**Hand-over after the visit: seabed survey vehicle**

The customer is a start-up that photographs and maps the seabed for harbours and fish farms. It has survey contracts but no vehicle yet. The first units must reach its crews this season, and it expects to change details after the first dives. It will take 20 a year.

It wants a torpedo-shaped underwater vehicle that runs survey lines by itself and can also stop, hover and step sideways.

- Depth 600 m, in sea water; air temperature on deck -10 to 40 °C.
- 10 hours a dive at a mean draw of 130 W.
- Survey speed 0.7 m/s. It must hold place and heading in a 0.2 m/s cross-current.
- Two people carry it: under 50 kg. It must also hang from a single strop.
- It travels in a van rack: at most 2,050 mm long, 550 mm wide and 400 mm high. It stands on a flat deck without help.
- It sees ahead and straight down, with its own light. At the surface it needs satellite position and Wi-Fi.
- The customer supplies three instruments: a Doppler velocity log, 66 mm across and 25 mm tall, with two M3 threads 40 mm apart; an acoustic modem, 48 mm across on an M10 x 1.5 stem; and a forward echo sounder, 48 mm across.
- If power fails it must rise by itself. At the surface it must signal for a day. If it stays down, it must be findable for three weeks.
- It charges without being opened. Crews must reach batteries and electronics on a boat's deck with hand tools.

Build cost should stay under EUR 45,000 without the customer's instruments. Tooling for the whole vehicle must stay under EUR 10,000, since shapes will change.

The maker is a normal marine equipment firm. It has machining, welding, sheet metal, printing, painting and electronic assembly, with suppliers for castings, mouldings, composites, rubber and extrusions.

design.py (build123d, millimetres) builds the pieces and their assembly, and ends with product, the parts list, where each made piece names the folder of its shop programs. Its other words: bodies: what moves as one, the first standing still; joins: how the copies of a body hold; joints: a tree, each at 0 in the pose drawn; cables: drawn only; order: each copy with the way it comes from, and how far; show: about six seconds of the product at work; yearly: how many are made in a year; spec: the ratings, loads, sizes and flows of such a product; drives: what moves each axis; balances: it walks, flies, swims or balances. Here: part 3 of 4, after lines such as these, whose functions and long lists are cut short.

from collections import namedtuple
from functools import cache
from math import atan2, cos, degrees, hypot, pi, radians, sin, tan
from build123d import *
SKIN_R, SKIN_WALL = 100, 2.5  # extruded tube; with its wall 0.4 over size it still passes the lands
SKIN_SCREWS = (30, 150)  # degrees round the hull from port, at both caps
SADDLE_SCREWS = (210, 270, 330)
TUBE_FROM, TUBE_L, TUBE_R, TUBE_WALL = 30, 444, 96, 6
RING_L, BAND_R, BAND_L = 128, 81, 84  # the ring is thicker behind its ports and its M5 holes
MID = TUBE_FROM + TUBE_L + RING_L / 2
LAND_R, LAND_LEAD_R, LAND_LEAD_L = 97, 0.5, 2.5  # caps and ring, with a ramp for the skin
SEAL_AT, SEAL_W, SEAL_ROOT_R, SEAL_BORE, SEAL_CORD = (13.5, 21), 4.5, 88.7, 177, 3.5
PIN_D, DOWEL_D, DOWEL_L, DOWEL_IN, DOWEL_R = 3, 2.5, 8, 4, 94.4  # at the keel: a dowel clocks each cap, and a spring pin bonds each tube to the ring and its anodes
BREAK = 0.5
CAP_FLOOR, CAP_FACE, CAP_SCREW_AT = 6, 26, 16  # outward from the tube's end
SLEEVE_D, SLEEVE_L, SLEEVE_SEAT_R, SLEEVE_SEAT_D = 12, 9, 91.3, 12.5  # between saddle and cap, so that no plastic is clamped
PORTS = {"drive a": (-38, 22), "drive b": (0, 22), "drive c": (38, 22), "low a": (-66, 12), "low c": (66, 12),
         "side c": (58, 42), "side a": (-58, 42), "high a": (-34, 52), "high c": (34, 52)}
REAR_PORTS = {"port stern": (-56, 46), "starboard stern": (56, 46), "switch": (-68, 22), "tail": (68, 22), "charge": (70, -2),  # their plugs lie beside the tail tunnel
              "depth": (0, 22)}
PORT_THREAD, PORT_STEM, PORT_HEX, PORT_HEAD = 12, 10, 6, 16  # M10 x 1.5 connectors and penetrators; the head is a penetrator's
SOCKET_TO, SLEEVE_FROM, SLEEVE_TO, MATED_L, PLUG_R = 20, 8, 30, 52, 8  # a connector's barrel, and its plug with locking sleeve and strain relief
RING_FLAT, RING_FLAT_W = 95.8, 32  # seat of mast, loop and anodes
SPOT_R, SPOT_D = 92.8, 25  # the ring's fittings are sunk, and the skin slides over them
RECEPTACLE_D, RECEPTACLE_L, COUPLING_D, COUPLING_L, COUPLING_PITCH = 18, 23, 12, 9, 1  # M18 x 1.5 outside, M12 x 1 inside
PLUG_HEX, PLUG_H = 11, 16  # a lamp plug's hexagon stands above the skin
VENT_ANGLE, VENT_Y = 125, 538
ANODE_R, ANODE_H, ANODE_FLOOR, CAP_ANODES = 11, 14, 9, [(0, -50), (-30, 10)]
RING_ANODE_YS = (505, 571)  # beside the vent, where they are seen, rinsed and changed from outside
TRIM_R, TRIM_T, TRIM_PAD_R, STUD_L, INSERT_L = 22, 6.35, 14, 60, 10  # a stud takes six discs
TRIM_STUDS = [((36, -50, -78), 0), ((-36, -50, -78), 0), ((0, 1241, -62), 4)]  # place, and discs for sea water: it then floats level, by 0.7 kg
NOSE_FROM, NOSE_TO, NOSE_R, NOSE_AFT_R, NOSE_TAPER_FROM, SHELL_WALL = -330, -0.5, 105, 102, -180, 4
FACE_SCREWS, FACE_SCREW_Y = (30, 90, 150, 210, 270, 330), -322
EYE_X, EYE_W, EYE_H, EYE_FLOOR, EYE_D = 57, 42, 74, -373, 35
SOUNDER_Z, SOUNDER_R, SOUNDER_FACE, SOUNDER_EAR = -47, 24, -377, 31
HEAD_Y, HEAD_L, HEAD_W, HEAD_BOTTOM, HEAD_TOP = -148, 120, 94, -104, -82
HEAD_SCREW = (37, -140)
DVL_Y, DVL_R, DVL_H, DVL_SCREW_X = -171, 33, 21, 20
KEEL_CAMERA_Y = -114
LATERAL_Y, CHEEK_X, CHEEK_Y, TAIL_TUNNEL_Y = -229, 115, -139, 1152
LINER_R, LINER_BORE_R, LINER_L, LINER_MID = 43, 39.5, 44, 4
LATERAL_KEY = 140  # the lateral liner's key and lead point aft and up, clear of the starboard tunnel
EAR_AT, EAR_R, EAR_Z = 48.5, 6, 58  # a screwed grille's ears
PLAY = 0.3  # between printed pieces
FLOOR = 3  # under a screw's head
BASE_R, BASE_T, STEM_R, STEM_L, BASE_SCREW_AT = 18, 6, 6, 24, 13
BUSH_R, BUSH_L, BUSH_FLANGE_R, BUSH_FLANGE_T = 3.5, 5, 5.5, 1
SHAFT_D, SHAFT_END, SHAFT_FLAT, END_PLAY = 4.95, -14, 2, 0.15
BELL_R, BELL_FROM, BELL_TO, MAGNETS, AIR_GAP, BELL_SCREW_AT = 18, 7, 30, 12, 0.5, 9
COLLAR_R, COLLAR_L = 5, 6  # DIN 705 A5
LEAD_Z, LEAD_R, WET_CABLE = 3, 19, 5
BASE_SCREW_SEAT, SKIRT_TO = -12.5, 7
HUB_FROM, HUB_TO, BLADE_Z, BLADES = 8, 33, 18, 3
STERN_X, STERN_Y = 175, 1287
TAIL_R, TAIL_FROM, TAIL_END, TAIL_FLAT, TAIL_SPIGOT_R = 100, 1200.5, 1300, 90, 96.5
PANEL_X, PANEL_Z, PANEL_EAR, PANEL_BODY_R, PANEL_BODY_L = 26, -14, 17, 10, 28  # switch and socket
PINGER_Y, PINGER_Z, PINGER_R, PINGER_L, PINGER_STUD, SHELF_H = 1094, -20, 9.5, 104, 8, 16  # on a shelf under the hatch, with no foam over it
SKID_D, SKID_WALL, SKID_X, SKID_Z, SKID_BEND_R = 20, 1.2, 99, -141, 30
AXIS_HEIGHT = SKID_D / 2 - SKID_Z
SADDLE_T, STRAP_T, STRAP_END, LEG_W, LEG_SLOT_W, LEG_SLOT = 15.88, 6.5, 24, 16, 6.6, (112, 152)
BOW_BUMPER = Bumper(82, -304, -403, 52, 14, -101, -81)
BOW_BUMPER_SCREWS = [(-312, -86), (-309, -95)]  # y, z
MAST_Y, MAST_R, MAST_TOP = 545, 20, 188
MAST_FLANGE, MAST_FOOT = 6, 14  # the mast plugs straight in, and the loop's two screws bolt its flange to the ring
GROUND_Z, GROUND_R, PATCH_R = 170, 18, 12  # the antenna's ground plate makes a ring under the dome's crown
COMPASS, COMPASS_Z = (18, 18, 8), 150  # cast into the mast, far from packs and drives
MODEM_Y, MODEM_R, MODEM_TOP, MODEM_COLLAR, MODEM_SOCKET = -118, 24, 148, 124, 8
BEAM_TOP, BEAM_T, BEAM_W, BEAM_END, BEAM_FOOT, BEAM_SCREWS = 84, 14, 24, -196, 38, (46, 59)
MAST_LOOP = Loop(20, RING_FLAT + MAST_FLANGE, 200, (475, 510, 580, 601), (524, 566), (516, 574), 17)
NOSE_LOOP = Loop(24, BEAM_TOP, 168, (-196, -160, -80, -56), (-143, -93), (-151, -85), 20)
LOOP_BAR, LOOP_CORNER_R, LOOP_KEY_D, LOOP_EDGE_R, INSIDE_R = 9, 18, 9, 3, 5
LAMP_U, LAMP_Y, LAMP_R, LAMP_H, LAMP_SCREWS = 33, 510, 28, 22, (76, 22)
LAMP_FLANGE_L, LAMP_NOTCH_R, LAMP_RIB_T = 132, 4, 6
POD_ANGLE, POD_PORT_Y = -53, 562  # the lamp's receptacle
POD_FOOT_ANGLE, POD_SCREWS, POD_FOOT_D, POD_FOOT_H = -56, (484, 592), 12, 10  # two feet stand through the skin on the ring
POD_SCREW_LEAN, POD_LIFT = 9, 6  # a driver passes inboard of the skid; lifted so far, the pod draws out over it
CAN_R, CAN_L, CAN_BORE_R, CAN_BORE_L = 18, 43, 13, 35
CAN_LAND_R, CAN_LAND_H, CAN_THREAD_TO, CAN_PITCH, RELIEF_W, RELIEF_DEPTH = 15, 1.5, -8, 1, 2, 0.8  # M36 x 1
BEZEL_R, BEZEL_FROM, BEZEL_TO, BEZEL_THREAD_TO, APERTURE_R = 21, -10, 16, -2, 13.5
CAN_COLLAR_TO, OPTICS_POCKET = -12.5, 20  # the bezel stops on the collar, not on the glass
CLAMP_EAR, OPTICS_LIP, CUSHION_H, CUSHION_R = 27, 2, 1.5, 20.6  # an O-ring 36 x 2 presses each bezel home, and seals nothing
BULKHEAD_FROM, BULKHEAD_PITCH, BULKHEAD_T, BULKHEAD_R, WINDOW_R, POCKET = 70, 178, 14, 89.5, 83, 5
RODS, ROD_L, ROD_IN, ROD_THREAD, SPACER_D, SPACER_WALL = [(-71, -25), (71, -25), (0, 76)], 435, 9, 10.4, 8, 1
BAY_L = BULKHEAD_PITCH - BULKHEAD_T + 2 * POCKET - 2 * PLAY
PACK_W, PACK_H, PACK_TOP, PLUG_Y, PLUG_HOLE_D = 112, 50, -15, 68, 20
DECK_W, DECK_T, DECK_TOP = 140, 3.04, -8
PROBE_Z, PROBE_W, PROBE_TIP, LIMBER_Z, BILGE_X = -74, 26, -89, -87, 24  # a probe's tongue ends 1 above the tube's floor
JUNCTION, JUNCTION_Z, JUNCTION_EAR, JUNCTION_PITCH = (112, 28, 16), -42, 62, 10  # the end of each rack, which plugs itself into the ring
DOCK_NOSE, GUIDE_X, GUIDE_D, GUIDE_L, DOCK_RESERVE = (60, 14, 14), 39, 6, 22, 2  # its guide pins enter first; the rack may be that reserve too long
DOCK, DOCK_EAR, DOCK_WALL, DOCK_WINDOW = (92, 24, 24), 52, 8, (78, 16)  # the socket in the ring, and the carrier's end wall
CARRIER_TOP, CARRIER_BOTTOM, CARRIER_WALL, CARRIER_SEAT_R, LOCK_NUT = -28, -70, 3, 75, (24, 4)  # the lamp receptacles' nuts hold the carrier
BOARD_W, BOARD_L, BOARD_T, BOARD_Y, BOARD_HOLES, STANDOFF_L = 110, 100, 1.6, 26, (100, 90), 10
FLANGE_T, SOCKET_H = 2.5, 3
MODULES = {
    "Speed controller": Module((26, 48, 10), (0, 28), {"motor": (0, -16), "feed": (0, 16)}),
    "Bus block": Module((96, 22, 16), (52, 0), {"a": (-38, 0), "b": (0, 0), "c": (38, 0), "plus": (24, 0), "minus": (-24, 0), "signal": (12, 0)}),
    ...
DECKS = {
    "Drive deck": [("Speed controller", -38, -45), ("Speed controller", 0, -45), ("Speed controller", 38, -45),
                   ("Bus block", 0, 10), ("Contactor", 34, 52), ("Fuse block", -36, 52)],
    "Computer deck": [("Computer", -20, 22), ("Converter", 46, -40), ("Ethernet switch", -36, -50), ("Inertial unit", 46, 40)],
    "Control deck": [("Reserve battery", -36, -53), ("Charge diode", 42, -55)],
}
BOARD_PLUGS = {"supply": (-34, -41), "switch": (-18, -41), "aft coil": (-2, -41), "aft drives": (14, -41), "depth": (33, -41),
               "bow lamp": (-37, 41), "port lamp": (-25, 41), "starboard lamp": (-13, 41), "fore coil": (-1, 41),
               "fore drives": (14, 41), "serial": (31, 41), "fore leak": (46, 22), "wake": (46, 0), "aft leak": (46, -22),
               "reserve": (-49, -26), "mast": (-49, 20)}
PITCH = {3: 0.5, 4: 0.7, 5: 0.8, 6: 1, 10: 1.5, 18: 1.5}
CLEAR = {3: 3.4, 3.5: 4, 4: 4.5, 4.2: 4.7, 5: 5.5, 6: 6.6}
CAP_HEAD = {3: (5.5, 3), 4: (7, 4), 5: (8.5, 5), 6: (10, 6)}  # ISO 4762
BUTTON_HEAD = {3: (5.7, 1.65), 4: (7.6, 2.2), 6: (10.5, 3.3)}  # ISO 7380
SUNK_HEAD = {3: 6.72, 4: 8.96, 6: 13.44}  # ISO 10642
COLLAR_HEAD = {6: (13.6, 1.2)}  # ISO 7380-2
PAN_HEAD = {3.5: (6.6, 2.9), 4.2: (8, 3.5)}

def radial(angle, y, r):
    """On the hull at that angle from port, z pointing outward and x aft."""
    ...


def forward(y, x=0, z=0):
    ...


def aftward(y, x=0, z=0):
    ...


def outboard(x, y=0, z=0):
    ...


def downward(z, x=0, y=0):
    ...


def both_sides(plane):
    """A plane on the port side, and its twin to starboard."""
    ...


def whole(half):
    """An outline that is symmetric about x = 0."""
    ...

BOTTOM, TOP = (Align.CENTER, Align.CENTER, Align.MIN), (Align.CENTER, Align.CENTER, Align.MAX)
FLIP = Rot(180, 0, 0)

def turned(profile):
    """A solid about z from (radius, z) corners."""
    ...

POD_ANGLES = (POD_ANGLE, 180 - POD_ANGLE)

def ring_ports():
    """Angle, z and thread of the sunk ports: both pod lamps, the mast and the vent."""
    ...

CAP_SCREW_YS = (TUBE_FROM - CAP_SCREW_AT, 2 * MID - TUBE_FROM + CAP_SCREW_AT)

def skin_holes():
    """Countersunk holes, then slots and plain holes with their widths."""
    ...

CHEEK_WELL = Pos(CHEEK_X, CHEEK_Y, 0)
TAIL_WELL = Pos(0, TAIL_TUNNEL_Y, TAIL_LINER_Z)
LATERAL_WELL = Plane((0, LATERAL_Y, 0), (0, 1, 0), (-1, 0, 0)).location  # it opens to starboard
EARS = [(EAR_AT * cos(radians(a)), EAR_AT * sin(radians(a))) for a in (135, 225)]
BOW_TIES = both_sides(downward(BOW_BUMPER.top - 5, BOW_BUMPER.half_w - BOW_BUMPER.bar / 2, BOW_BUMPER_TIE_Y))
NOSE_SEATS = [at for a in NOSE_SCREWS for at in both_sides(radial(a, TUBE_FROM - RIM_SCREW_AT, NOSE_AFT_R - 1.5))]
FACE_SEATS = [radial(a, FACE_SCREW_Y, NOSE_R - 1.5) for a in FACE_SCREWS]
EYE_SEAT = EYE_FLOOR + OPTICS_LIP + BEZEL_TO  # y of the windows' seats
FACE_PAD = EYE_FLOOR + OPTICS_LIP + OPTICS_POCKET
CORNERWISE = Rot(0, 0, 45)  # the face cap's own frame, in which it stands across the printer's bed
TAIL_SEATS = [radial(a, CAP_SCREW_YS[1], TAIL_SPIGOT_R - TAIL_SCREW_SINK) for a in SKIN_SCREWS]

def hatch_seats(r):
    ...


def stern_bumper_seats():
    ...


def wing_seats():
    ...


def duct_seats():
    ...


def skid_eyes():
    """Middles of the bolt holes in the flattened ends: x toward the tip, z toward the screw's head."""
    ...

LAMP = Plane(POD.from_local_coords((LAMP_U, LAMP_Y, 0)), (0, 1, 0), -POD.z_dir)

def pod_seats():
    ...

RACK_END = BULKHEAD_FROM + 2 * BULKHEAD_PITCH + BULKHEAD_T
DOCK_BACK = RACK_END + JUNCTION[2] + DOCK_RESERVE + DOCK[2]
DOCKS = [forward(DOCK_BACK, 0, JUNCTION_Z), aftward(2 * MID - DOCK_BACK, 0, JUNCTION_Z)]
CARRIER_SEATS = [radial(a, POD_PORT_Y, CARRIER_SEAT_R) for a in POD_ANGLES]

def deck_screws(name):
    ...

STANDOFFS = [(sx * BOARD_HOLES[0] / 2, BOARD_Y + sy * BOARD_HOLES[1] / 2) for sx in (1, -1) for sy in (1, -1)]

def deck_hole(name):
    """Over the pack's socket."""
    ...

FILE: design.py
def make_junction_block():
    """The rack's leads plug into its top, and the probes into its underside; its nose and guide pins enter the dock socket."""
    w, l, h = JUNCTION
    with BuildPart() as block:
        with BuildSketch():
            RectangleRounded(w, l, 2)
        extrude(amount=h)
        with BuildSketch():
            SlotOverall(2 * JUNCTION_EAR + 9, 9)
            with GridLocations(2 * JUNCTION_EAR, 0, 2, 1):
                Circle(CLEAR[3.5] / 2, mode=Mode.SUBTRACT)
        extrude(amount=FLOOR)
        with Locations((0, l / 2, h / 2)), GridLocations(JUNCTION_PITCH, 0, 11, 1):
            Box(8, 2 * SOCKET_H, 9)
        with Locations((0, 0, h)):
            Box(*DOCK_NOSE, align=BOTTOM)
            with GridLocations(2 * GUIDE_X, 0, 2, 1):
                add(turned([(0, 0), (GUIDE_D / 2, 0), (GUIDE_D / 2, GUIDE_L - 5), (1, GUIDE_L), (0, GUIDE_L)]))
    return block.part


def make_dock_socket():
    """Its insert floats, and its leads leave at the back."""
    w, l, h = DOCK
    with BuildPart() as socket:
        with BuildSketch():
            RectangleRounded(w, l, 2)
        extrude(amount=h)
        with BuildSketch():
            SlotOverall(2 * DOCK_EAR + 9, 9)
            with GridLocations(2 * DOCK_EAR, 0, 2, 1):
                Circle(CLEAR[3.5] / 2, mode=Mode.SUBTRACT)
        extrude(amount=FLOOR)
        with Locations((0, 0, h)):
            Box(DOCK_NOSE[0] + 2 * PLAY, DOCK_NOSE[1] + 2 * PLAY, DOCK_NOSE[2], align=TOP, mode=Mode.SUBTRACT)
            with GridLocations(2 * GUIDE_X, 0, 2, 1):
                CounterSinkHole(GUIDE_D / 2 + 0.1, GUIDE_D, GUIDE_L, 90)
    return socket.part


def make_receptacle_nut():
    across, thick = LOCK_NUT
    with BuildPart() as nut:
        with BuildSketch():
            RegularPolygon(across / 2, 6, major_radius=False)
        extrude(amount=-thick)
        Hole(RECEPTACLE_D / 2)
    return nut.part


def port_fitting(body):
    """M10 x 1.5 stem under a hexagon that carries its own face seal."""
    with BuildPart() as fitting:
        with BuildSketch():
            RegularPolygon(8, 6, major_radius=False)
        extrude(amount=PORT_HEX)
        add(turned([(0, -PORT_STEM), (4.2, -PORT_STEM), (5, 0.8 - PORT_STEM), (5, PORT_HEX), *body]))
    return fitting.part


def make_hull_connector():
    r = COUPLING_D / 2
    return port_fitting([(r, PORT_HEX), (r, SOCKET_TO - BREAK), (r - BREAK, SOCKET_TO), (0, SOCKET_TO)])


def make_lead_plug():
    """Moulded onto a wet lead, with a fluted sleeve that screws onto the connector."""
    r = COUPLING_D / 2
    with BuildPart() as plug:
        add(turned([(0, SOCKET_TO), (r, SOCKET_TO), (r, SLEEVE_FROM), (PLUG_R, SLEEVE_FROM), (PLUG_R, SLEEVE_TO), (r, SLEEVE_TO),
                    (r, SLEEVE_TO + 10), (WET_CABLE / 2 + 1, MATED_L), (0, MATED_L)]))
        with Locations((0, 0, SLEEVE_TO)), PolarLocations(PLUG_R + 1, 6):
            Cylinder(2, SLEEVE_TO - SOCKET_TO, align=TOP, mode=Mode.SUBTRACT)
    return plug.part


def make_penetrator():
    """The lead runs through it unbroken, and is potted in."""
    with BuildPart() as penetrator:
        add(port_fitting([(6.5, PORT_HEX), (6.5, PORT_HEAD - 4), (4, PORT_HEAD), (0, PORT_HEAD)]))
        Hole(WET_CABLE / 2)
    return penetrator.part


def sunk_fitting(d, length):
    """A stem under a flat head that carries its own face seal, and two holes for a pin spanner."""
    head, r = RING_FLAT - SPOT_R, SPOT_D / 2 - 0.5
    with BuildPart() as fitting:
        add(turned([(0, -length), (d / 2 - 0.8, -length), (d / 2, 0.8 - length), (d / 2, 0), (r, 0), (r, head - BREAK), (r - BREAK, head), (0, head)]))
        with Locations((0, 0, head)), GridLocations(2 * r - 5, 0, 2, 1):
            Cylinder(1.25, 2, align=TOP, mode=Mode.SUBTRACT)
    return fitting.part


def make_vent_plug():
    return sunk_fitting(10, PORT_STEM)


def make_ring_receptacle():
    with BuildPart() as receptacle:
        add(sunk_fitting(RECEPTACLE_D, RECEPTACLE_L))
        with Locations((0, 0, RING_FLAT - SPOT_R)):
            Cylinder(COUPLING_D / 2, COUPLING_L + 2, align=TOP, mode=Mode.SUBTRACT)
    return receptacle.part


def coupling(r):
    return [(0, -COUPLING_L), (r - BREAK, -COUPLING_L), (r, BREAK - COUPLING_L), (r, 0)]


def make_lamp_plug():
    """Its coupling turns on the keyed plug, and takes a spanner."""
    with BuildPart() as plug:
        with BuildSketch():
            RegularPolygon(PLUG_R, 6, major_radius=False)
        extrude(amount=PLUG_HEX)
        add(turned([*coupling(COUPLING_D / 2), (COUPLING_D / 2, PLUG_HEX), (4, PLUG_H), (0, PLUG_H)]))
    return plug.part


def make_depth_sensor():
    return port_fitting([(6.5, PORT_HEX), (6.5, 10), (2, 10), (2, 8), (0, 8)])


def make_anode():
    bore, well = CLEAR[5] / 2, CAP_HEAD[5][0] / 2 + 0.75
    return turned([(bore, 0), (ANODE_R, 0), (ANODE_R, ANODE_H - 2), (ANODE_R - 2, ANODE_H), (well, ANODE_H), (well, ANODE_FLOOR), (bore, ANODE_FLOOR)])


def make_pinger():
    return turned([(0, -PINGER_STUD), (3, -PINGER_STUD), (3, 0), (PINGER_R, 0), (PINGER_R, PINGER_L - 2), (PINGER_R - 2, PINGER_L), (0, PINGER_L)])

def make_mast_base():
    """A keyed plug with its own two O-rings, under a flange as long as the ring's flat."""
    ground = GROUND_Z - RING_FLAT
    with BuildPart() as base:
        with BuildSketch(Pos(MID - MAST_Y, 0)):
            RectangleRounded(RING_L, MAST_LOOP.width, LOOP_EDGE_R)
        extrude(amount=MAST_FLANGE)
        add(turned([*coupling(COUPLING_D / 2 - 0.03), (COUPLING_D / 2, MAST_FLANGE), (MAST_R, MAST_FLANGE), (MAST_R, MAST_FOOT),
                    (5, MAST_FOOT), (5, ground), (GROUND_R, ground), (GROUND_R, ground + 2), (PATCH_R, ground + 2), (PATCH_R, ground + 6), (0, ground + 6)]))
        with Locations(*[(y - MAST_Y, 0) for y in MAST_LOOP.screws]):
            Hole(CLEAR[5] / 2)
    return base.part


def make_compass():
    with BuildPart() as compass:
        with Locations((0, 0, COMPASS_Z - RING_FLAT)):
            Box(*COMPASS)
            Hole(5)
    return compass.part


def make_mast_dome():
    tall = MAST_TOP - RING_FLAT
    with BuildPart() as glass:
        with Locations((0, 0, MAST_FOOT)):
            Cylinder(MAST_R, tall - MAST_FOOT, align=BOTTOM)
        fillet(glass.edges().group_by(Axis.Z)[-1], 14)
        add([make_mast_base(), make_compass()], mode=Mode.SUBTRACT)
    return glass.part


def make_modem():
    """Its lead plugs onto the stem's end, under the beam."""
    tall, collar, end = MODEM_TOP - BEAM_TOP, MODEM_COLLAR - BEAM_TOP, -BEAM_T - MODEM_SOCKET
    return turned([(0, end), (4, end), (4, -BEAM_T), (5, -BEAM_T), (5, 0), (MODEM_R, 0), (MODEM_R, collar), (MODEM_R - 1, collar),
                   (MODEM_R - 1, tall - 2), (MODEM_R - 3, tall), (0, tall)])


def make_echo_sounder():
    """Ears on z = 0, face toward -z."""
    with BuildPart() as sounder:
        Cylinder(SOUNDER_R, FACE_PAD - SOUNDER_FACE, align=TOP)
        fillet(sounder.edges().group_by(Axis.Z)[0], 1.5)
        with BuildSketch():
            Circle(SOUNDER_R)
            SlotOverall(2 * SOUNDER_EAR + 10, 10)
            with GridLocations(2 * SOUNDER_EAR, 0, 2, 1):
                Circle(CLEAR[3.5] / 2, mode=Mode.SUBTRACT)
        extrude(amount=FLOOR)
        Cylinder(6, 10, align=BOTTOM)
    return sounder.part


def make_velocity_log():
    """Back on z = 0, four slanted transducers below."""
    with BuildPart() as log:
        Cylinder(DVL_R, DVL_H + 4, align=TOP)
        with PolarLocations(0, 4, 45), Locations(Pos(0, 0, -DVL_H - 4) * Rot(0, 180 - 15, 0) * Pos(0, 0, 1)):
            Box(100, 100, 20, align=BOTTOM, mode=Mode.SUBTRACT)
        Cylinder(5, 8, align=BOTTOM)
        with GridLocations(2 * DVL_SCREW_X, 0, 2, 1):
            Cylinder(1.5, 7, align=TOP, mode=Mode.SUBTRACT)
    return log.part


LAMP_LEAD_W = 7


def make_flood_lamp():
    with BuildPart() as lamp:
        with BuildSketch():
            SlotOverall(LAMP_FLANGE_L, 2 * LAMP_R)
            for end in (1, -1):
                with Locations((end * (LAMP_FLANGE_L / 2 - LAMP_R), 0)), PolarLocations(end * LAMP_R, 2, -25, 100):
                    Circle(LAMP_NOTCH_R, mode=Mode.SUBTRACT)
            with GridLocations(*LAMP_SCREWS, 2, 2):
                Circle(CLEAR[3.5] / 2, mode=Mode.SUBTRACT)
        extrude(amount=FLOOR)
        add(turned([(0, -LAMP_LEAD_W - 4), (8, -LAMP_LEAD_W - 4), (8, 0), (LAMP_R - 1, 0), (LAMP_R - 1, LAMP_H - 1), (LAMP_R - 2, LAMP_H),
                    (LAMP_R - 4, LAMP_H), (LAMP_R - 4, LAMP_H - 5), (0, LAMP_H - 5)]))
        with BuildSketch(Plane.XZ):
            Polygon((LAMP_R - 2, FLOOR), (LAMP_FLANGE_L / 2 - 2, FLOOR), (LAMP_R - 2, LAMP_H - 2), align=None)
        extrude(amount=LAMP_RIB_T / 2, both=True)
    return lamp.part


def make_flood_lamp_lens():
    return turned([(0, LAMP_H - 5), (LAMP_R - 4, LAMP_H - 5), (LAMP_R - 4, LAMP_H), (0, LAMP_H)])


def panel_unit(front):
    with BuildPart() as unit:
        with BuildSketch():
            SlotOverall(2 * PANEL_EAR + 12, 2 * PANEL_BODY_R + 6, rotation=90)
            with GridLocations(0, 2 * PANEL_EAR, 1, 2):
                Circle(CLEAR[3.5] / 2, mode=Mode.SUBTRACT)
        extrude(amount=FLOOR)
        add(turned([(0, -PANEL_BODY_L), (PANEL_BODY_R, -PANEL_BODY_L), (PANEL_BODY_R, FLOOR), *front]))
    return unit.part


def make_main_switch():
    return panel_unit([(6, FLOOR), (6, 8), (11, 8), (11, 19), (9, 21), (0, 21)])


def make_charge_socket():
    return panel_unit([(9, FLOOR), (9, 16), (7, 16), (7, 6), (0, 6)])


def make_blanking_plug():
    """Keeps the sea off the charge socket's pins."""
    return turned([(0, 6), (7, 6), (7, 16), (9, 16), (9, 21), (8, 22), (0, 22)])


# ---------------------------------------------------------------- standard parts

def screw(d, length, head, key, top):
    with BuildPart() as part:
        add(turned([(0, -length), (0.4 * d, -length), (d / 2, 0.1 * d - length), *head, (0, top)]))
        with BuildSketch(Plane.XY.offset(top)):
            RegularPolygon(key / 2, 6, major_radius=False)
        extrude(amount=-0.4 * d, mode=Mode.SUBTRACT)
    return part.part


def make_cap_screw(d, length):
    across, high = CAP_HEAD[d]
    return screw(d, length, [(d / 2, 0), (across / 2, 0), (across / 2, 0.9 * high), (0.45 * across, high)], d - 1 if d > 3 else 2.5, high)


def make_button_screw(d, length):
    across, high = BUTTON_HEAD[d]
    return screw(d, length, [(d / 2, 0), (across / 2, 0), (across / 2, 0.15 * high), (0.42 * across, 0.55 * high), (0.25 * across, high)], 0.63 * d, high)


def make_flanged_screw(d, length):
    (across, high), (collar, thick) = BUTTON_HEAD[d], COLLAR_HEAD[d]
    return screw(d, length, [(d / 2, 0), (collar / 2, 0), (collar / 2, thick), (across / 2, thick), (0.25 * across, high)], 0.63 * d, high)


def make_sunk_screw(d, length):
    return screw(d, length, [(d / 2, (d - SUNK_HEAD[d]) / 2), (SUNK_HEAD[d] / 2, 0)], 0.63 * d, 0)


def make_tapping_screw(d, length):
    across, high = PAN_HEAD[d]
    with BuildPart() as part:
        add(turned([(0, -length), (0.1 * d, -length), (d / 2, 0.8 * d - length), (d / 2, 0),
                    (across / 2, 0), (across / 2, 0.55 * high), (0.33 * across, high), (0, high)]))
        with Locations((0, 0, high)), PolarLocations(0, 2, 0, 180):
            Box(d, 0.25 * d, 0.5 * high, align=TOP, mode=Mode.SUBTRACT)
    return part.part


def make_set_screw():
    return screw(3, 3, [(1.5, 0)], 1.5, 0)


def make_sleeve(bore, outside, low, high):
    return turned([(bore / 2, low), (outside / 2, low), (outside / 2, high), (bore / 2, high)])


def make_rod(d, length):
    return turned([(0, 0), (d / 2, 0), (d / 2, -length), (0, -length)])


def make_pin(d, bore=0):
    r = d / 2
    return turned([(bore / 2, 0), (r - 0.3, 0), (r, 0.3), (r, DOWEL_L - 0.3), (r - 0.3, DOWEL_L), (bore / 2, DOWEL_L)])


def make_wing_nut():
    """DIN 315 M6."""
    with BuildPart() as nut:
        Cone(6, 4.8, 7.8, align=BOTTOM)
        with BuildSketch(Plane.XZ):
            Polygon(*whole([(4.5, 7.8), (10.2, 15.6), (15, 13.8), (11.5, 7.2), (5, 2.5)])[::-1], align=None)
        extrude(amount=1.2, both=True)
        Hole(3)
    return nut.part


def make_lock_nut():
    with BuildPart() as nut:
        with BuildSketch():
            RegularPolygon(4, 6, major_radius=False)
        extrude(amount=4.7)
        Cylinder(3.7, 6.2, align=BOTTOM)
        Hole(2.5)
    return nut.part


def make_o_ring(bore, cord):
    with BuildPart() as ring:
        Torus((bore + cord) / 2, cord / 2)
    return ring.part


# ---------------------------------------------------------------- where every copy stands

def spots(places):
    return [at.location if isinstance(at, Plane) else at for at in places]


HALVES = [Location(), Pos(0, 2 * MID, 0) * Rot(0, 0, 180)]  # the aft rack is the fore one turned round
CAPS = [half * forward(TUBE_FROM).location for half in HALVES]
JOINTS = [half * at.location for half in HALVES for at in (forward(TUBE_FROM), aftward(TUBE_FROM + TUBE_L))]
BAYS = [BULKHEAD_FROM + BULKHEAD_T / 2 + (k + 0.5) * BULKHEAD_PITCH for k in (0, 1)]
DECK_PLACES = [(name, HALVES[half] * Pos(0, BAYS[bay], DECK_TOP))
               for name, half, bay in (("Drive deck", 0, 0), ("Computer deck", 0, 1), ("Drive deck", 1, 0), ("Control deck", 1, 1))]
BOARD = DECK_PLACES[3][1] * Pos(0, BOARD_Y, STANDOFF_L - DECK_T)
WELLS = [CHEEK_WELL, Pos(-CHEEK_X, CHEEK_Y, 0) * Rot(0, 0, 180), TAIL_WELL, LATERAL_WELL]
STERN = spots(Plane((side * STERN_X, STERN_Y, 0), (side, 0, 0), (0, 1, 0)) for side in (1, -1))
LINERS = [well * FLIP * Pos(0, 0, -LINER_MID) for well in (LATERAL_WELL * Rot(0, 0, LATERAL_KEY), *WELLS[:3])]
MOTORS = LINERS + STERN
AXES = ["bow lateral", "port bow vertical", "starboard bow vertical", "tail vertical", "port stern", "starboard stern"]
PROPELLERS = ["Right tunnel propeller-1", "Right tunnel propeller-2", "Left tunnel propeller-1", "Left tunnel propeller-2",
              "Right stern propeller-1", "Left stern propeller-1"]
OPTICS = [*(forward(EYE_SEAT, x).location * Rot(0, 0, 90) for x in (EYE_X, -EYE_X)), downward(HEAD_TOP - OPTICS_POCKET + BEZEL_TO, 0, KEEL_CAMERA_Y).location]
CLAMPS = [at * Pos(0, 0, CAN_COLLAR_TO) * FLIP for at in OPTICS]
SOUNDER, DVL = aftward(FACE_PAD, 0, SOUNDER_Z).location, Pos(0, DVL_Y, HEAD_TOP - FLOOR)
LAMPS, PANELS = spots(both_sides(LAMP)), spots(aftward(TAIL_END, x, PANEL_Z) for x in (PANEL_X, -PANEL_X))
RING_PORTS = spots(radial(a, MID - z, SPOT_R) for a, z, _ in ring_ports())
RING_PLUGS = [at * Pos(0, 0, RING_FLAT - SPOT_R) for at in RING_PORTS[:3]]
ANODES = [*(cap * Pos(*at, CAP_FACE) for cap, at in zip(CAPS, CAP_ANODES)), *spots(radial(VENT_ANGLE, y, RING_FLAT) for y in RING_ANODE_YS)]
PROBES = [half * at.location for half in HALVES for at in (forward(BULKHEAD_FROM, 0, PROBE_Z), aftward(RACK_END, 0, PROBE_Z))]
JUNCTIONS = [half * aftward(RACK_END, 0, JUNCTION_Z).location for half in HALVES]
COLLAR_Z = -BASE_T - BUSH_FLANGE_T - END_PLAY - COLLAR_L / 2
SKID_EYES = [at for eye in skid_eyes() for at in both_sides(eye)]


def cap_port(half, name):
    return CAPS[half] * Pos(*(PORTS, REAR_PORTS)[half][name], CAP_FACE)


CONNECTORS = [cap_port(half, name) for half, ports in enumerate((PORTS, REAR_PORTS)) for name in ports if name != "depth"]
DOWELS = [at * Pos(0, -DOWEL_R, DOWEL_IN - DOWEL_L) for at in JOINTS]


def pair(places, x, y, z):
    """Two screws on each place, opposite each other."""
    return [at * Pos(s * x, s * y, z) for at in places for s in (1, -1)]


def on_rods(y):
    return [half * aftward(y, x, z).location for half in HALVES for x, z in RODS]


PLACES = {name: spots(places) for name, places in {
    **{name: [Location()] for name in ("Hull skin", "Port nose shell", "Starboard nose shell", "Nose cover", "Buoyancy foam", "Keel foam", "Sensor head",
                                       "Bow beam", "Tail shell", "Tail hatch", "Tail foam", "Port skid", "Starboard skid", "Bow bumper", "Stern bumper",
                                       "Mast loop", "Nose loop", "Port pod", "Starboard pod", "Dock carrier")},
    "Face cap": [CORNERWISE.inverse()], "Mid ring": [forward(MID)], "Front cap": CAPS[:1], "Rear cap": CAPS[1:],
    "Hull tube": [half * aftward(TUBE_FROM).location for half in HALVES],
    "Hull O-ring": [at * Pos(0, 0, -z - SEAL_W / 2) for at in JOINTS for z in SEAL_AT],
    "Locking cord": JOINTS, "Dowel": DOWELS[::2], "Bonding pin": DOWELS[1::2],
    "Hull connector": CONNECTORS, "Lead plug": CONNECTORS, "Penetrator": [at * Pos(0, 0, -CAN_L) * FLIP for at in OPTICS],
    "Ring receptacle": RING_PORTS[:2], "Mast receptacle": RING_PORTS[2:3], "Lamp plug": RING_PLUGS[:2], "Vent plug": RING_PORTS[3:],
    "Depth sensor": [cap_port(1, "depth")], "Anode": ANODES, "Anode screw": [at * Pos(0, 0, ANODE_FLOOR) for at in ANODES],
    "Pinger": [Pos(0, PINGER_Y, PINGER_Z)], "Pinger insert": [Pos(0, PINGER_Y, PINGER_Z)],
    "Trim insert": [Pos(at) for at, _ in TRIM_STUDS], "Trim stud, thread lock": [Pos(at) * Pos(0, 0, STUD_L - INSERT_L) for at, _ in TRIM_STUDS],
    "Trim weight": [Pos(at) * Pos(0, 0, k * TRIM_T) for at, discs in TRIM_STUDS for k in range(discs)],
    "Trim nut": [Pos(at) * Pos(0, 0, discs * TRIM_T) for at, discs in TRIM_STUDS],
    "Skin screw, thread lock": skin_holes()[0],
    "Guide screw, thread lock": [radial(a, CAP_SCREW_YS[0], LAND_R) for a in SKIN_SCREWS],
    "Tail screw, thread lock": TAIL_SEATS,
    "Hatch insert": hatch_seats(TAIL_SPIGOT_R - 0.2), "Hatch screw": hatch_seats(TAIL_R),
    # Racks
    "Rack rod": on_rods(TUBE_FROM - CAP_FLOOR - ROD_IN + ROD_L), "Short spacer": on_rods(TUBE_FROM - CAP_FLOOR),
    "Long spacer": [at for k in (0, 1) for at in on_rods(BULKHEAD_FROM + BULKHEAD_T + k * BULKHEAD_PITCH)],
    "Rack washer": on_rods(RACK_END), "Rack nut": on_rods(RACK_END + 1),
    "Bulkhead": [half * aftward(BULKHEAD_FROM + BULKHEAD_T / 2 + k * BULKHEAD_PITCH).location for half in HALVES for k in range(3)],
    "Battery pack": [half * Pos(0, y, PACK_TOP) * Rot(0, 0, 180 * k) for half in HALVES for k, y in enumerate(BAYS)],
    **{name: [at for other, at in DECK_PLACES if other == name] for name in DECKS},
    **{kind: [at * Pos(x, y) for name, at in DECK_PLACES for other, x, y in DECKS[name] if other == kind] for kind in MODULES},
    "Deck screw": [at * Pos(x, y, FLANGE_T) for name, at in DECK_PLACES for x, y in deck_screws(name)],
    "Grommet": [at * Pos(*deck_hole(name)) for name, at in DECK_PLACES],
    "Standoff": [DECK_PLACES[3][1] * Pos(x, y, -DECK_T) for x, y in STANDOFFS],
    "Controller board": [BOARD], "Board screw": [BOARD * Pos(x, y - BOARD_Y, BOARD_T) for x, y in STANDOFFS],
    "Leak probe": PROBES, "Probe screw": [at * Pos(0, 0, FLOOR) for at in PROBES],
    "Junction block": JUNCTIONS, "Junction screw": pair(JUNCTIONS, JUNCTION_EAR, 0, FLOOR),
    "Dock socket": DOCKS, "Dock screw": pair(spots(DOCKS), DOCK_EAR, 0, FLOOR), "Receptacle nut": CARRIER_SEATS,
    # Thrusters
    "Motor base": MOTORS, "Stator": MOTORS, "Rotor": MOTORS,
    "Bush": [at * end for at in MOTORS for end in (Pos(0, 0, -BASE_T) * FLIP, Pos(0, 0, STEM_L))],
    "Shaft collar": [at * Pos(0, 0, COLLAR_Z) for at in MOTORS],
    "Collar set screw, thread lock": [at * outboard(COLLAR_R, 0, COLLAR_Z).location for at in MOTORS],
    "Right tunnel propeller": MOTORS[:2], "Left tunnel propeller": MOTORS[2:4], "Right stern propeller": MOTORS[4:5], "Left stern propeller": MOTORS[5:],
    "Propeller screw, thread lock": pair(MOTORS, BELL_SCREW_AT, 0, HUB_TO),
    "Motor screw, thread lock": pair([at * FLIP for at in MOTORS], 0, BASE_SCREW_AT, -BASE_SCREW_SEAT),
    "Tunnel liner": LINERS, "Port grille": WELLS[:1], "Starboard grille": [Pos(-CHEEK_X, CHEEK_Y, 0)], "Tail grille": WELLS[2:3],
    "Lateral grille": WELLS[3:],
    "Grille screw": [well * Pos(x, y, EAR_Z + FLOOR) for well in WELLS for x, y in EARS],
    "Wing": STERN, "Duct": STERN, "Duct screw": [at * seat.location for at in STERN for seat in duct_seats()],
    "Wing screw": [both_sides(seat)[side] for side in (0, 1) for seat in wing_seats()],
    # Cameras, lamps and sensors
    "Optics housing": OPTICS, "Bezel": OPTICS, "Window": OPTICS, "Window gasket": OPTICS, "Window O-ring": [at * Pos(0, 0, -CAN_LAND_H / 2) for at in OPTICS],
    "Camera module": OPTICS[::2], "Lamp LED module": OPTICS[1:2], "Clamp ring": CLAMPS,
    "Clamp O-ring": [at * Pos(0, 0, CUSHION_H / 2) for at in CLAMPS], "Clamp screw": pair(CLAMPS, CLAMP_EAR, 0, FLOOR + CUSHION_H),
    "Echo sounder": [SOUNDER], "Sounder screw": pair([SOUNDER], SOUNDER_EAR, 0, FLOOR),
    "Velocity log": [DVL], "Log screw, thread lock": pair([DVL], DVL_SCREW_X, 0, FLOOR),
    "Head screw": both_sides(downward(HEAD_TOP - 5, *HEAD_SCREW)),
    "Acoustic modem": [Pos(0, MODEM_Y, BEAM_TOP)], "Antenna mast": RING_PLUGS[2:], "Compass": RING_PLUGS[2:], "Mast dome": RING_PLUGS[2:],
    "Flood lamp": LAMPS, "Flood lamp lens": LAMPS,
    "Lamp screw": [at for y in (1, -1) for at in pair(LAMPS, LAMP_SCREWS[0] / 2, y * LAMP_SCREWS[1] / 2, FLOOR)],
    "Pod screw, thread lock": pod_seats(),
    "Main switch": PANELS[:1], "Charge socket": PANELS[1:], "Blanking plug": PANELS[1:], "Panel screw": pair(PANELS, 0, PANEL_EAR, FLOOR),
    # Fairings and skids
    "Nose screw, thread lock": NOSE_SEATS, "Face screw, thread lock": FACE_SEATS,
    "Face insert": [radial(a, FACE_SCREW_Y, NOSE_R - SHELL_WALL - PLAY - 0.2) for a in FACE_SCREWS],
    "Beam screw": [forward(TUBE_FROM - CAP_FACE - BEAM_T, 0, z) for z in BEAM_SCREWS],
    **{name: [Pos(0, y, loop.base + loop.foot) for y in loop.screws] for name, loop in (("Mast loop screw", MAST_LOOP), ("Nose loop screw", NOSE_LOOP))},
    "Bow bumper screw": [at for y, z in BOW_BUMPER_SCREWS for at in both_sides(outboard(BOW_BUMPER.half_w + FLOOR, y, z))],
    "Bow tie screw": BOW_TIES, "Stern bumper screw": stern_bumper_seats(),
    "Saddle": [forward(CAP_SCREW_YS[0])], "Rear saddle": [forward(CAP_SCREW_YS[1])],
    "Saddle sleeve": [radial(a, y, SLEEVE_SEAT_R) for y in CAP_SCREW_YS for a in SADDLE_SCREWS],
    "Front saddle screw, thread lock": [radial(a, CAP_SCREW_YS[0], SKIN_R + STRAP_T) for a in SADDLE_SCREWS],
    "Rear saddle screw, thread lock": [radial(a, CAP_SCREW_YS[1], SKIN_R + STRAP_T) for a in SADDLE_SCREWS],
    "Skid insert": [at.offset(-SKID_WALL) for at in SKID_EYES[:2]], "Skid screw, thread lock": [at.offset(SKID_WALL) for at in SKID_EYES],
}.items()}
LIFT = Pos(0, 0, AXIS_HEIGHT)  # it stands on its skids


def copies(name, piece):
    return [LIFT * at * piece for at in PLACES[name]]


def point(at, x=0, y=0, z=0):
    return (at * Pos(x, y, z)).position


def way(at, x=0, y=0, z=1):
    return [round(v, 5) for v in point(at, x, y, z) - at.position]


def lifted(p):
    return [round(v, 2) for v in point(LIFT, *p)]


# ---------------------------------------------------------------- wiring
# Pack rail    four 21.6 V 16 Ah packs in parallel, 20 A each; two to a fuse block, and a tie between the blocks, fused with 25 A at each end.
# Drive rail   21.6 V, 36 A a tube at most: fuse block (40 A) -> contactor -> bus block, with a 15 A fuse for each branch -> three speed
#              controllers (12 A peak, 1.5 mm2) -> cap connectors -> stators. The throttle signals ride with each feed.
# Control rail 21.6 V, 3 A: aft fuse block -> controller board -> main switch -> back to the board, which feeds both contactor coils,
#              three lamps (each with a 1 A fuse and a switch in its plus lead), and at 5 V its processor, the depth sensor and four leak probes.
#              Opening the main switch drops the contactors, and so cuts all six drives.
# 12 V rail    converter, 5 A, woken by the board: computer with its fan, inertial unit, and the mast's GNSS, Wi-Fi and compass; Ethernet switch,
#              which powers both cameras, velocity log, echo sounder and modem.
# Reserve      11.1 V 1 Ah, charged from the control rail and measured by the board -> 1 A fuse -> the mast's beacon and strobe, by dry leads
#              alone. They draw 0.3 W in the mean, 37 h after the packs are flat; a magnet on the mast stills them in store.
# Pinger       runs on its own cell for 30 days once it is wet, and has no lead.
# Charging     charge socket -> charge diode, which keeps the socket's pins dead -> aft fuse block (15 A).
# Ring harness a trunk between the two dock sockets, and a lead from the aft one to each of the ring's receptacles. It stays in the ring: each
#              rack plugs itself in as its cap goes home, and draws out with no lead to part.
# Wet leads    each is moulded into its thruster or sensor, or leaves its housing by a penetrator, and ends in a plug on a cap's connector.
# Board plugs  each kind of lead has a series and pin count of its own; only leads with the same pin-out share one.
# Each lead is a sheathed cable with its own return, but for the single red and black cores to the bus blocks.

def cable(d, finish, *corners):
    """A lead along straights between the corners, bent at a little over three diameters."""
    corners = [Vector(c) for c in corners]
    ways = [(b - a).normalized() for a, b in zip(corners, corners[1:])]
    through = [(corners[0], ways[0])]
    for corner, before, after in zip(corners[1:], ways, ways[1:]):
        half = radians(before.get_angle(after)) / 2
        if half > 0.01:
            reach, bulge = 3.1 * d * tan(half), 3.1 * d * (1 / cos(half) - 1)
            through += [(corner - before * reach, before), (corner + (after - before).normalized() * bulge, (before + after).normalized()),
                        (corner + after * reach, after)][::1 if half > 0.3 else 2]
    through.append((corners[-1], ways[-1]))
    return {"d": d, "finish": finish, "through": [["hull", lifted(p), [round(v, 4) for v in w]] for p, w in through]}


def terminal(kind, name, k=0):
    """Where a lead starts inside the hull: the corners from its plug on. The last one rises to the lead's lane, except at a cap."""
    if kind == "cap":
        return [point(cap_port(k, name), z=-PORT_STEM), point(cap_port(k, name), z=-45)]
    if kind == "junction":
        return [point(JUNCTIONS[k], name * JUNCTION_PITCH, JUNCTION[1] / 2 + SOCKET_H, JUNCTION[2] / 2)]
    if kind == "pack":
        return [point(PLACES["Battery pack"][k], 0, PLUG_Y, 2)]
    if kind == "board":
        return [point(BOARD, *BOARD_PLUGS[name], BOARD_T)]
    return [point(PLACES[kind][k], *MODULES[kind].sockets[name], MODULES[kind].size[2] + SOCKET_H)]


def dry_cable(d, colour, a, b, lane, swing):
    """Over the decks at the lane's height; swing moves its middle sideways, round other leads."""
    start, end = (terminal(*t) + ([] if t[0] == "cap" else [Vector(*tuple(terminal(*t)[-1])[:2], lane)]) for t in (a, b))
    middle = (start[-1] + end[-1]) / 2
    return cable(d, colour + " rubber", *start, *([Vector(middle.X + swing, middle.Y, lane)] if swing else []), *reversed(end))


WIRES = [  # diameter, colour, from, to, lane, swing
    (6, "black", ("pack", "", 0), ("Fuse block", "pack 1", 0), 30, 0),
    (6, "black", ("pack", "", 1), ("Fuse block", "pack 2", 0), 30, 0),
    (4.5, "red", ("Fuse block", "plus", 0), ("Contactor", "in", 0), 39, 0),
    (4.5, "red", ("Contactor", "out", 0), ("Bus block", "plus", 0), 39, 0),
    (4.5, "black", ("Fuse block", "minus", 0), ("Bus block", "minus", 0), 27, 0),
    (5, "red", ("Bus block", "a", 0), ("Speed controller", "feed", 0), 27, 0),
    (5, "red", ("Bus block", "b", 0), ("Speed controller", "feed", 1), 27, 0),
    (5, "red", ("Bus block", "c", 0), ("Speed controller", "feed", 2), 27, 0),
    (6, "black", ("pack", "", 2), ("Fuse block", "pack 1", 1), 33, 0),
    (6, "black", ("pack", "", 3), ("Fuse block", "pack 2", 1), 30, 0),
    (4.5, "red", ("Fuse block", "plus", 1), ("Contactor", "in", 1), 39, 0),
    (4.5, "red", ("Contactor", "out", 1), ("Bus block", "plus", 1), 51, 0),
    (4.5, "black", ("Fuse block", "minus", 1), ("Bus block", "minus", 1), 27, 0),
    (5, "red", ("Bus block", "a", 1), ("Speed controller", "feed", 3), 27, 0),
    (5, "red", ("Bus block", "b", 1), ("Speed controller", "feed", 4), 27, 0),
    (5, "red", ("Bus block", "c", 1), ("Speed controller", "feed", 5), 27, 0),
    (6, "black", ("Fuse block", "tie", 0), ("junction", 3, 0), 48, 0),
    (6, "black", ("Fuse block", "tie", 1), ("junction", 3, 1), 42, 0),
    (5, "red", ("cap", "charge", 1), ("Charge diode", "in"), 27, -8),
    (5, "red", ("Charge diode", "out"), ("Fuse block", "charge", 1), 51, 0),
    (5, "red", ("Fuse block", "aux", 0), ("Converter", "in"), 27, 0),
    (5, "red", ("Fuse block", "aux", 1), ("board", "supply"), 36, 0),
    (5, "red", ("Converter", "computer"), ("Computer", "power"), 45, 0),
    (5, "red", ("Converter", "switch"), ("Ethernet switch", "power"), 27, 0),
    (5, "blue", ("Ethernet switch", "up"), ("Computer", "lan"), 45, 0),
    (3, "grey", ("Inertial unit", "usb"), ("Computer", "imu"), 36, 0),
    (5, "blue", ("cap", "low a", 0), ("Ethernet switch", "5"), 33, 8),
    (5, "blue", ("cap", "side a", 0), ("Ethernet switch", "1"), 27, -8),
    (5, "blue", ("cap", "high c", 0), ("Ethernet switch", "2"), 42, -8),
    (5, "blue", ("cap", "side c", 0), ("Ethernet switch", "3"), 45, 8),
    (5, "blue", ("cap", "low c", 0), ("Ethernet switch", "4"), 45, 8),
    (3, "grey", ("junction", 1, 0), ("Computer", "mast"), 36, 0),
    (2, "orange", ("junction", -5, 0), ("Converter", "enable"), 18, -16),
    (2.5, "grey", ("junction", -1, 0), ("Computer", "serial"), 42, 0),
    (5, "white", ("cap", "high a", 0), ("junction", 2, 0), 60, 0),
    (2.5, "orange", ("junction", -4, 0), ("Contactor", "coil", 0), 33, 0),
    (2.5, "grey", ("junction", -2, 0), ("Bus block", "signal", 0), 33, 0),
    (5, "red", ("board", "reserve"), ("Reserve battery", "board"), 42, 0),
    (3, "red", ("board", "mast"), ("junction", 5, 1), 42, 0),
    (2, "orange", ("board", "wake"), ("junction", -4, 1), 30, -8),
    (2.5, "grey", ("board", "serial"), ("junction", -2, 1), 42, 0),
    (5, "white", ("board", "bow lamp"), ("junction", 4, 1), 18, 0),
    (5, "white", ("board", "port lamp"), ("junction", 2, 1), 18, 0),
    (5, "white", ("board", "starboard lamp"), ("junction", 1, 1), 24, 0),
    (2.5, "orange", ("board", "fore coil"), ("junction", 0, 1), 33, 0),
    (2.5, "grey", ("board", "fore drives"), ("junction", -1, 1), 33, 0),
    (2, "yellow", ("board", "fore leak"), ("junction", -3, 1), 27, 0),
    (2, "yellow", ("board", "aft leak"), ("junction", -5, 1), 18, 8),
    (5, "red", ("cap", "switch", 1), ("board", "switch"), 24, 32),
    (2.5, "grey", ("cap", "depth", 1), ("board", "depth"), 27, 0),
    (2.5, "orange", ("board", "aft coil"), ("Contactor", "coil", 1), 36, 0),
    (2.5, "grey", ("board", "aft drives"), ("Bus block", "signal", 1), 21, 0),
    (5, "black", ("Speed controller", "motor", 3), ("cap", "port stern", 1), 51, 0),
    (5, "black", ("Speed controller", "motor", 4), ("cap", "starboard stern", 1), 36, 0),
    (5, "black", ("Speed controller", "motor", 5), ("cap", "tail", 1), 30, 0),
]


def phase_cables():
    """From each fore speed controller up and straight on to its connector."""
    ends = [(terminal("Speed controller", "motor", k)[0], terminal("cap", f"drive {name}")[0]) for k, name in enumerate("abc")]
    return [cable(WET_CABLE, "black rubber", a, (a.X, a.Y, b.Z), b) for a, b in ends]


def bilge_cables():
    """From the probe at each cap to the one at the ring, and on to the junction block."""
    run = lambda k, side: [point(PROBES[k], side * x, 0, 4) for x in (PROBE_W / 2, BILGE_X)]
    return [cable(2, "yellow rubber", *corners) for k in (0, 1) for corners in (
        [*run(2 * k, -1), *reversed(run(2 * k + 1, 1))], [*run(2 * k + 1, -1), point(JUNCTIONS[k], -BILGE_X, -JUNCTION[1] / 2, 4)])]

def ring_harness():
    socket = lambda k, x, run=0: DOCKS[k].origin + Vector(x, 0, 0) - DOCKS[k].z_dir * run
    inward = lambda k, run=0: point(RING_PORTS[k], z=-RECEPTACLE_L - run)
    level = [radial(a, POD_PORT_Y, JUNCTION_Z / sin(radians(a))).origin for a in POD_ANGLES]
    return [cable(10, "black rubber", socket(0, 0), socket(1, 0)),
            *(cable(WET_CABLE, "white rubber", inward(k), corner, socket(1, corner.X)) for k, corner in enumerate(level)),
            cable(WET_CABLE, "grey rubber", inward(2), inward(2, 30), socket(1, 14, 2 * MID - DOCK_BACK - MAST_Y), socket(1, 14))]


def wet_cables():
    into = lambda half, name, run: [point(cap_port(half, name), z=MATED_L + run), point(cap_port(half, name), z=MATED_L)]
    lead = lambda k, run: [point(MOTORS[k], -LEAD_R, 0, LEAD_Z), point(MOTORS[k], -run, 0, LEAD_Z)]
    back = lambda k, run: [point(OPTICS[k], z=8 - CAN_BORE_L), point(OPTICS[k], z=-CAN_L - PORT_HEAD - run)]
    motors = [[*lead(0, 66), *into(0, "drive b", 85)], [*lead(1, 77), *into(0, "drive c", 22)], [*lead(2, 77), *into(0, "drive a", 22)],
              [*lead(3, 68), *into(1, "tail", 0)[1:]],
              *([*lead(k, 114), *into(1, name, 40)] for k, name in ((4, "port stern"), (5, "starboard stern")))]
    small = [
        *([*back(k, 16), (side * 50, -280, 51), (side * 34, -190, 51), *into(0, name, 30)] for k, side, name in ((0, 1, "high c"), (1, -1, "high a"))),
        [*back(2, 17), *into(0, "low a", 25)],
        [point(DVL, z=8), point(DVL, z=34), (36, -125, -30), *into(0, "low c", 25)],
        [point(SOUNDER, z=10), point(SOUNDER, z=42), (14, -288, 51), (18, -195, 51), (44, -120, 36), *into(0, "side c", 25)],
        [(0, MODEM_Y, BEAM_TOP - BEAM_T - MODEM_SOCKET), (0, MODEM_Y, 42), *into(0, "side a", 25)],
        *([point(at, z=-PANEL_BODY_L), point(at, z=-44), (side * 66, 1200, -8), *into(1, name, 20)] for at, side, name in ((PANELS[0], 1, "switch"), (PANELS[1], -1, "charge"))),
        *([point(at, z=PLUG_H), point(at, z=32), point(at, LAMP_Y + 8 - POD_PORT_Y, 0, 32)] for at in RING_PLUGS[:2]),
    ]
    return [cable(WET_CABLE, "black rubber", *corners) for corners in motors + small]


# ---------------------------------------------------------------- order of assembly

def names(piece, picks=None):
    return [f"{piece}-{k + 1}" for k in (range(len(PLACES[piece])) if picks is None else picks)]


def put(piece, picks=None, local=(0, 0, 1), travel=40):
    """Steps that bring each copy in along an axis of its own."""
    picks = range(len(PLACES[piece])) if picks is None else picks
    return [{"put": names(piece, [k]), "from": way(PLACES[piece][k], *local), "travel": travel} for k in picks]


def bring(copy_names, source, travel):
    return [{"put": copy_names, "from": list(source), "travel": travel}]


def group(name, first, *steps):
    return [{"group": name, "steps": [{"put": first}, *(step for some in steps for step in some)]}]


def each(k, n):
    return range(k * n, (k + 1) * n)


BACK = (0, 0, -1)


def thruster(k):
    axis = way(MOTORS[k])
    motor = group(f"motor {k + 1}", names("Motor base", [k]), put("Bush", each(k, 2), travel=10), put("Stator", [k]), put("Rotor", [k], travel=50),
                  put("Shaft collar", [k], BACK, 15), put("Collar set screw, thread lock", [k], travel=10),
                  bring([PROPELLERS[k]], axis, 40), put("Propeller screw, thread lock", each(k, 2)))
    holder, duct = (names("Tunnel liner", [k]), []) if k < 4 else (names("Wing", [k - 4]), put("Duct", [k - 4], travel=80) + put("Duct screw", each(k - 4, 3)))
    return motor + group(AXES[k], holder, bring([f"@motor {k + 1}"], axis, 60), put("Motor screw, thread lock", each(k, 2), travel=80), duct)


def optics(k, insert):
    return group(f"optics {k + 1}", names("Optics housing", [k]), put("Penetrator", [k]), bring([insert], way(OPTICS[k]), 45),
                 put("Window O-ring", [k]), put("Window gasket", [k]), put("Window", [k]), put("Bezel", [k]))


def loaded_deck(k):
    name, at = DECK_PLACES[k]
    here = lambda piece: [i for i, other in enumerate(PLACES[piece]) if abs(other.position.Y - at.position.Y) < BAY_L / 2]
    steps = [put(piece, here(piece)) for piece in ("Grommet", *MODULES, "Deck screw")]
    if name == "Control deck":
        steps += [put("Standoff", local=BACK), put("Controller board"), put("Board screw")]
    return group(f"deck {k + 1}", names(name, here(name)), *steps)


def drawer(k):
    """A cap with its rack. The tail's leads are plugged in while it stands off the rear cap, in the open."""
    inward, three = way(CAPS[k], z=-1), each(k, 3)
    fittings = put("Hull connector", range(9)) if k == 0 else put("Hull connector", range(9, 14)) + put("Depth sensor")
    probe = lambda i: put("Leak probe", [2 * k + i]) + put("Probe screw", [2 * k + i])
    steps = [fittings, put("Anode", [k]), put("Anode screw", [k]), put("Dowel", [k], BACK), put("Hull O-ring", each(2 * k, 2), BACK),
             put("Rack rod", three), put("Short spacer", three, travel=450)]
    for bay, bulkhead in enumerate((f"@first bulkhead {k + 1}", *names("Bulkhead", [3 * k + 1]))):
        steps += [bring([bulkhead], inward, 450), put("Long spacer", each(2 * bay + k, 3), travel=450),
                  bring(names("Battery pack", [2 * k + bay]), inward, 450), bring([f"@deck {2 * k + bay + 1}"], inward, 450)]
    steps += [put("Bulkhead", [3 * k + 2]), put("Rack washer", three), put("Rack nut", three), probe(1), put("Junction block", [k]), put("Junction screw", each(k, 2))]
    if k == 1:
        steps += [put("Lead plug", range(9, 14), travel=15), bring(["@tail"], way(CAPS[k]), 90), put("Tail screw, thread lock")]
    return (loaded_deck(2 * k) + loaded_deck(2 * k + 1) + group(f"first bulkhead {k + 1}", names("Bulkhead", [3 * k]), probe(0))
            + group(f"drawer {k + 1}", [("Front cap-1", "Rear cap-1")[k]], *steps))


def trim(k):
    first = sum(discs for _, discs in TRIM_STUDS[:k])
    return (put("Trim insert", [k]) + put("Trim stud, thread lock", [k])
            + put("Trim weight", range(first, first + TRIM_STUDS[k][1]), travel=STUD_L) + put("Trim nut", [k], travel=STUD_L))


def order():
    up, down, ahead, astern, port, starboard = (0, 0, 1), (0, 0, -1), (0, -1, 0), (0, 1, 0), (1, 0, 0), (-1, 0, 0)
    well = lambda k, grille: bring([f"@{AXES[(k + 1) % 4]}"], way(WELLS[k]), 190) + put(grille, travel=140) + put("Grille screw", each(k, 2), travel=60)
    cords = lambda picks: [{"put": [name], "in_place": "threaded"} for name in names("Locking cord", picks)]
    clamped = lambda k: (bring([f"@optics {k + 1}"], way(CLAMPS[k]), 50) + put("Clamp O-ring", [k], travel=70)
                         + put("Clamp ring", [k], travel=70) + put("Clamp screw", each(k, 2)))
    return [step for steps in (
        *(thruster(k) for k in range(6)),
        optics(0, "Camera module-1"), optics(1, "Lamp LED module-1"), optics(2, "Camera module-2"),
        group("tail", ["Tail shell-1"], put("Hatch insert", travel=12), put("Pinger insert", travel=12), trim(2), well(2, "Tail grille"), put("Main switch"),
              bring(["Charge socket-1", "Blanking plug-1"], astern, 40), put("Panel screw")),
        drawer(0), drawer(1), group("dock", ["Dock carrier-1"], put("Dock socket"), put("Dock screw")),
        group("hatch", ["Tail hatch-1"], bring(["Tail foam-1"], down, 40)),
        group("port nose", ["Port nose shell-1"], put("Skid insert", [0], travel=12), trim(0), well(0, "Port grille")),
        group("starboard nose", ["Starboard nose shell-1"], put("Skid insert", [1], travel=12), trim(1), well(1, "Starboard grille"),
              bring(["Keel foam-1"], port, 100)),
        group("nose top", ["Nose cover-1"], bring(["Buoyancy foam-1"], down, 60)),
        group("face", ["Face cap-1"], put("Face insert"), clamped(0), clamped(1), put("Echo sounder"), put("Sounder screw")),
        group("keel sensors", ["Sensor head-1"], put("Velocity log", local=BACK), put("Log screw, thread lock"), clamped(2)),
        group("skid frame", ["Port skid-1", "Starboard skid-1"], bring(["Saddle-1", "Rear saddle-1"], up, 120)),
        # The middle body: ring, tubes and skin stay together in service
        [{"put": ["Mid ring-1"]}], put("Bonding pin", local=BACK), bring(["@dock"], ahead, 160), put("Ring receptacle"),
        [{"put": [nut], "path": [way(at, z=-CARRIER_SEAT_R), [0, RING_L, 0]]} for nut, at in zip(names("Receptacle nut"), PLACES["Receptacle nut"])],
        put("Mast receptacle"), put("Vent plug"), put("Hull O-ring", [2, 3, 6, 7], BACK), put("Hull tube", local=BACK), cords([1, 3]),
        bring(["Hull skin-1"], astern, 1150), put("Skin screw, thread lock"),
        # Each rack slides in on its cap, and the hull is tested for vacuum. They draw out the same way, with nose and tail on
        bring(["@drawer 1"], ahead, 500), bring(["@drawer 2"], astern, 640), cords([0, 2]), put("Guide screw, thread lock"),
        put("Anode", [2, 3]), put("Anode screw", [2, 3]), put("Lamp plug"), bring(["Antenna mast-1", "Compass-1", "Mast dome-1"], up, 30),
        put("Mast loop", travel=120), put("Mast loop screw", travel=35),
        bring(["Bow beam-1"], ahead, 40), put("Beam screw"), put("Acoustic modem"), put("Nose loop", travel=90), put("Nose loop screw", travel=35),
        put("Lead plug", range(9), travel=15), bring(["@starboard nose"], starboard, 200), bring(["@port nose"], port, 160), well(3, "Lateral grille"),
        bring(["@nose top"], up, 120), put("Nose screw, thread lock"),
        bring(["@face"], ahead, 70), put("Face screw, thread lock", travel=15), bring(["@keel sensors"], down, 100), put("Head screw"),
        bring([f"@{AXES[4]}"], port, 40), bring([f"@{AXES[5]}"], starboard, 40), put("Wing screw", travel=25),
        put("Pinger", travel=130), bring(["@hatch"], up, 110), put("Hatch screw"),
        bring(["Bow bumper-1"], ahead, 60), put("Bow bumper screw"), put("Bow tie screw"),
        bring(["Stern bumper-1"], down, 60), put("Stern bumper screw"),
        put("Saddle sleeve"), bring(["@skid frame"], down, 120), put("Front saddle screw, thread lock"),
        put("Rear saddle screw, thread lock"), put("Skid screw, thread lock", travel=20),
        # The pods go on last, in over the skids
        [{"put": [pod], "path": [way(foot, z=POD_LIFT), [side * 80, 0, 0]]}
         for pod, side, foot in zip(("Port pod-1", "Starboard pod-1"), (1, -1), spots(both_sides(radial(POD_FOOT_ANGLE, 0, 0))))],
        put("Pod screw, thread lock", travel=80),
        *(bring([f"Flood lamp-{k + 1}", f"Flood lamp lens-{k + 1}"], way(at), 25) for k, at in enumerate(LAMPS)), put("Lamp screw"),
    ) for step in steps]


# ---------------------------------------------------------------- pieces

GREY, METAL = "#8b969c paint", "#5f686d paint"
ALUMINIUM, NYLON, A4 = "aluminium 6061-T6", "PA12", "stainless steel 316"


def made(material, finish, *pieces):
    return {name: {"folder": name.lower().replace(" ", "_"), "material": material, "finish": finish} for name in pieces}


def standard(size, *pieces):
    return {name: {"bought": size, "material": A4, "finish": "stainless steel"} for name in pieces}


def unit(description, material, finish, grams, threads=()):
    return {"bought": description, "material": material, "finish": finish, "grams": grams, **({"threads": list(threads)} if threads else {})}


def thread(male, d, start, end, pitch=None):
    return {"male": male, "d": d, "pitch": pitch or PITCH[d], "from": list(start), "to": list(end)}


STEM = [thread(True, 10, (0, 0, 0), (0, 0, -PORT_STEM))]
COUPLED = [thread(True, COUPLING_D, (0, 0, 0), (0, 0, -COUPLING_L), COUPLING_PITCH)]
MAST = "antenna mast with GNSS, Wi-Fi, three-axis compass, beacon and strobe, cast in clear epoxy, 12 V 3 W, keyed push-in plug under a bolted flange"
RECEPTACLE = [thread(True, RECEPTACLE_D, (0, 0, 0), (0, 0, -RECEPTACLE_L))]
MOTOR = "frameless brushless outrunner motor, potted stator 28 x 17, nine teeth, twelve magnets, 5 mm shaft, 24 V 250 W"
CHARGE = "subsea charge socket 30 V 10 A with locking blanking plug"
FLOOD = "subsea LED flood lamp 24 V 15 W, 600 m"
PIECES = {
    **made(ALUMINIUM, "black anodised aluminium", "Mid ring", "Front cap", "Rear cap", "Hull tube", "Motor base", "Bow beam"),
    **made(ALUMINIUM, "grey anodised aluminium", "Optics housing", "Bezel"),
    **made(ALUMINIUM, GREY, "Nose loop", "Stern bumper"),
    **made("phenolic laminate", GREY, "Mast loop"),
    **made(A4, METAL, "Saddle", "Rear saddle", "Port skid", "Starboard skid"),
    **made("aluminium 6063-T6", "aluminium", "Short spacer", "Long spacer"),
    **made("aluminium 5052-H32", "aluminium", *DECKS),
    **made(A4, "stainless steel", "Trim weight", "Saddle sleeve"),
    **made("foam", "#d9c9a0 plastic", "Buoyancy foam", "Keel foam", "Tail foam"),  # rigid PVC foam of 0.4 g/cm3, not a soft one
    **made("ABS", "#ffc400 paint", "Hull skin"),  # it weighs next to nothing in water
    **made(NYLON, GREY, "Port nose shell", "Starboard nose shell", "Nose cover", "Face cap", "Tail shell", "Tail hatch", "Port grille", "Starboard grille",
           "Tail grille", "Lateral grille", "Port pod", "Starboard pod", "Bow bumper"),
    **made(NYLON, "#6f797e plastic", "Wing", "Duct", "Tunnel liner"),
    **made(NYLON, "#3a4a58 plastic", "Right tunnel propeller", "Left tunnel propeller", "Right stern propeller", "Left stern propeller"),
    **made(NYLON, "black plastic", "Sensor head", "Clamp ring", "Bulkhead", "Dock carrier"),
    **made("FR4", "green", "Controller board"),
    "Stator": unit(MOTOR, "electrical steel M270-35A", "black plastic", 62),
    "Rotor": unit(MOTOR, A4, "stainless steel", 66,
                  [thread(False, 3, (x, 0, BELL_TO), (x, 0, STEM_L + BUSH_FLANGE_T + END_PLAY)) for x in (BELL_SCREW_AT, -BELL_SCREW_AT)]),
    "Bush": unit("flanged polymer plain bearing 5 x 7 x 5", "acetal (POM)", "#c9c4b4 plastic", 0.2),
    "Shaft collar": unit("shaft collar DIN 705 A5", A4, "stainless steel", 2.7, [thread(False, 3, (COLLAR_R, 0, 0), (SHAFT_FLAT, 0, 0))]),
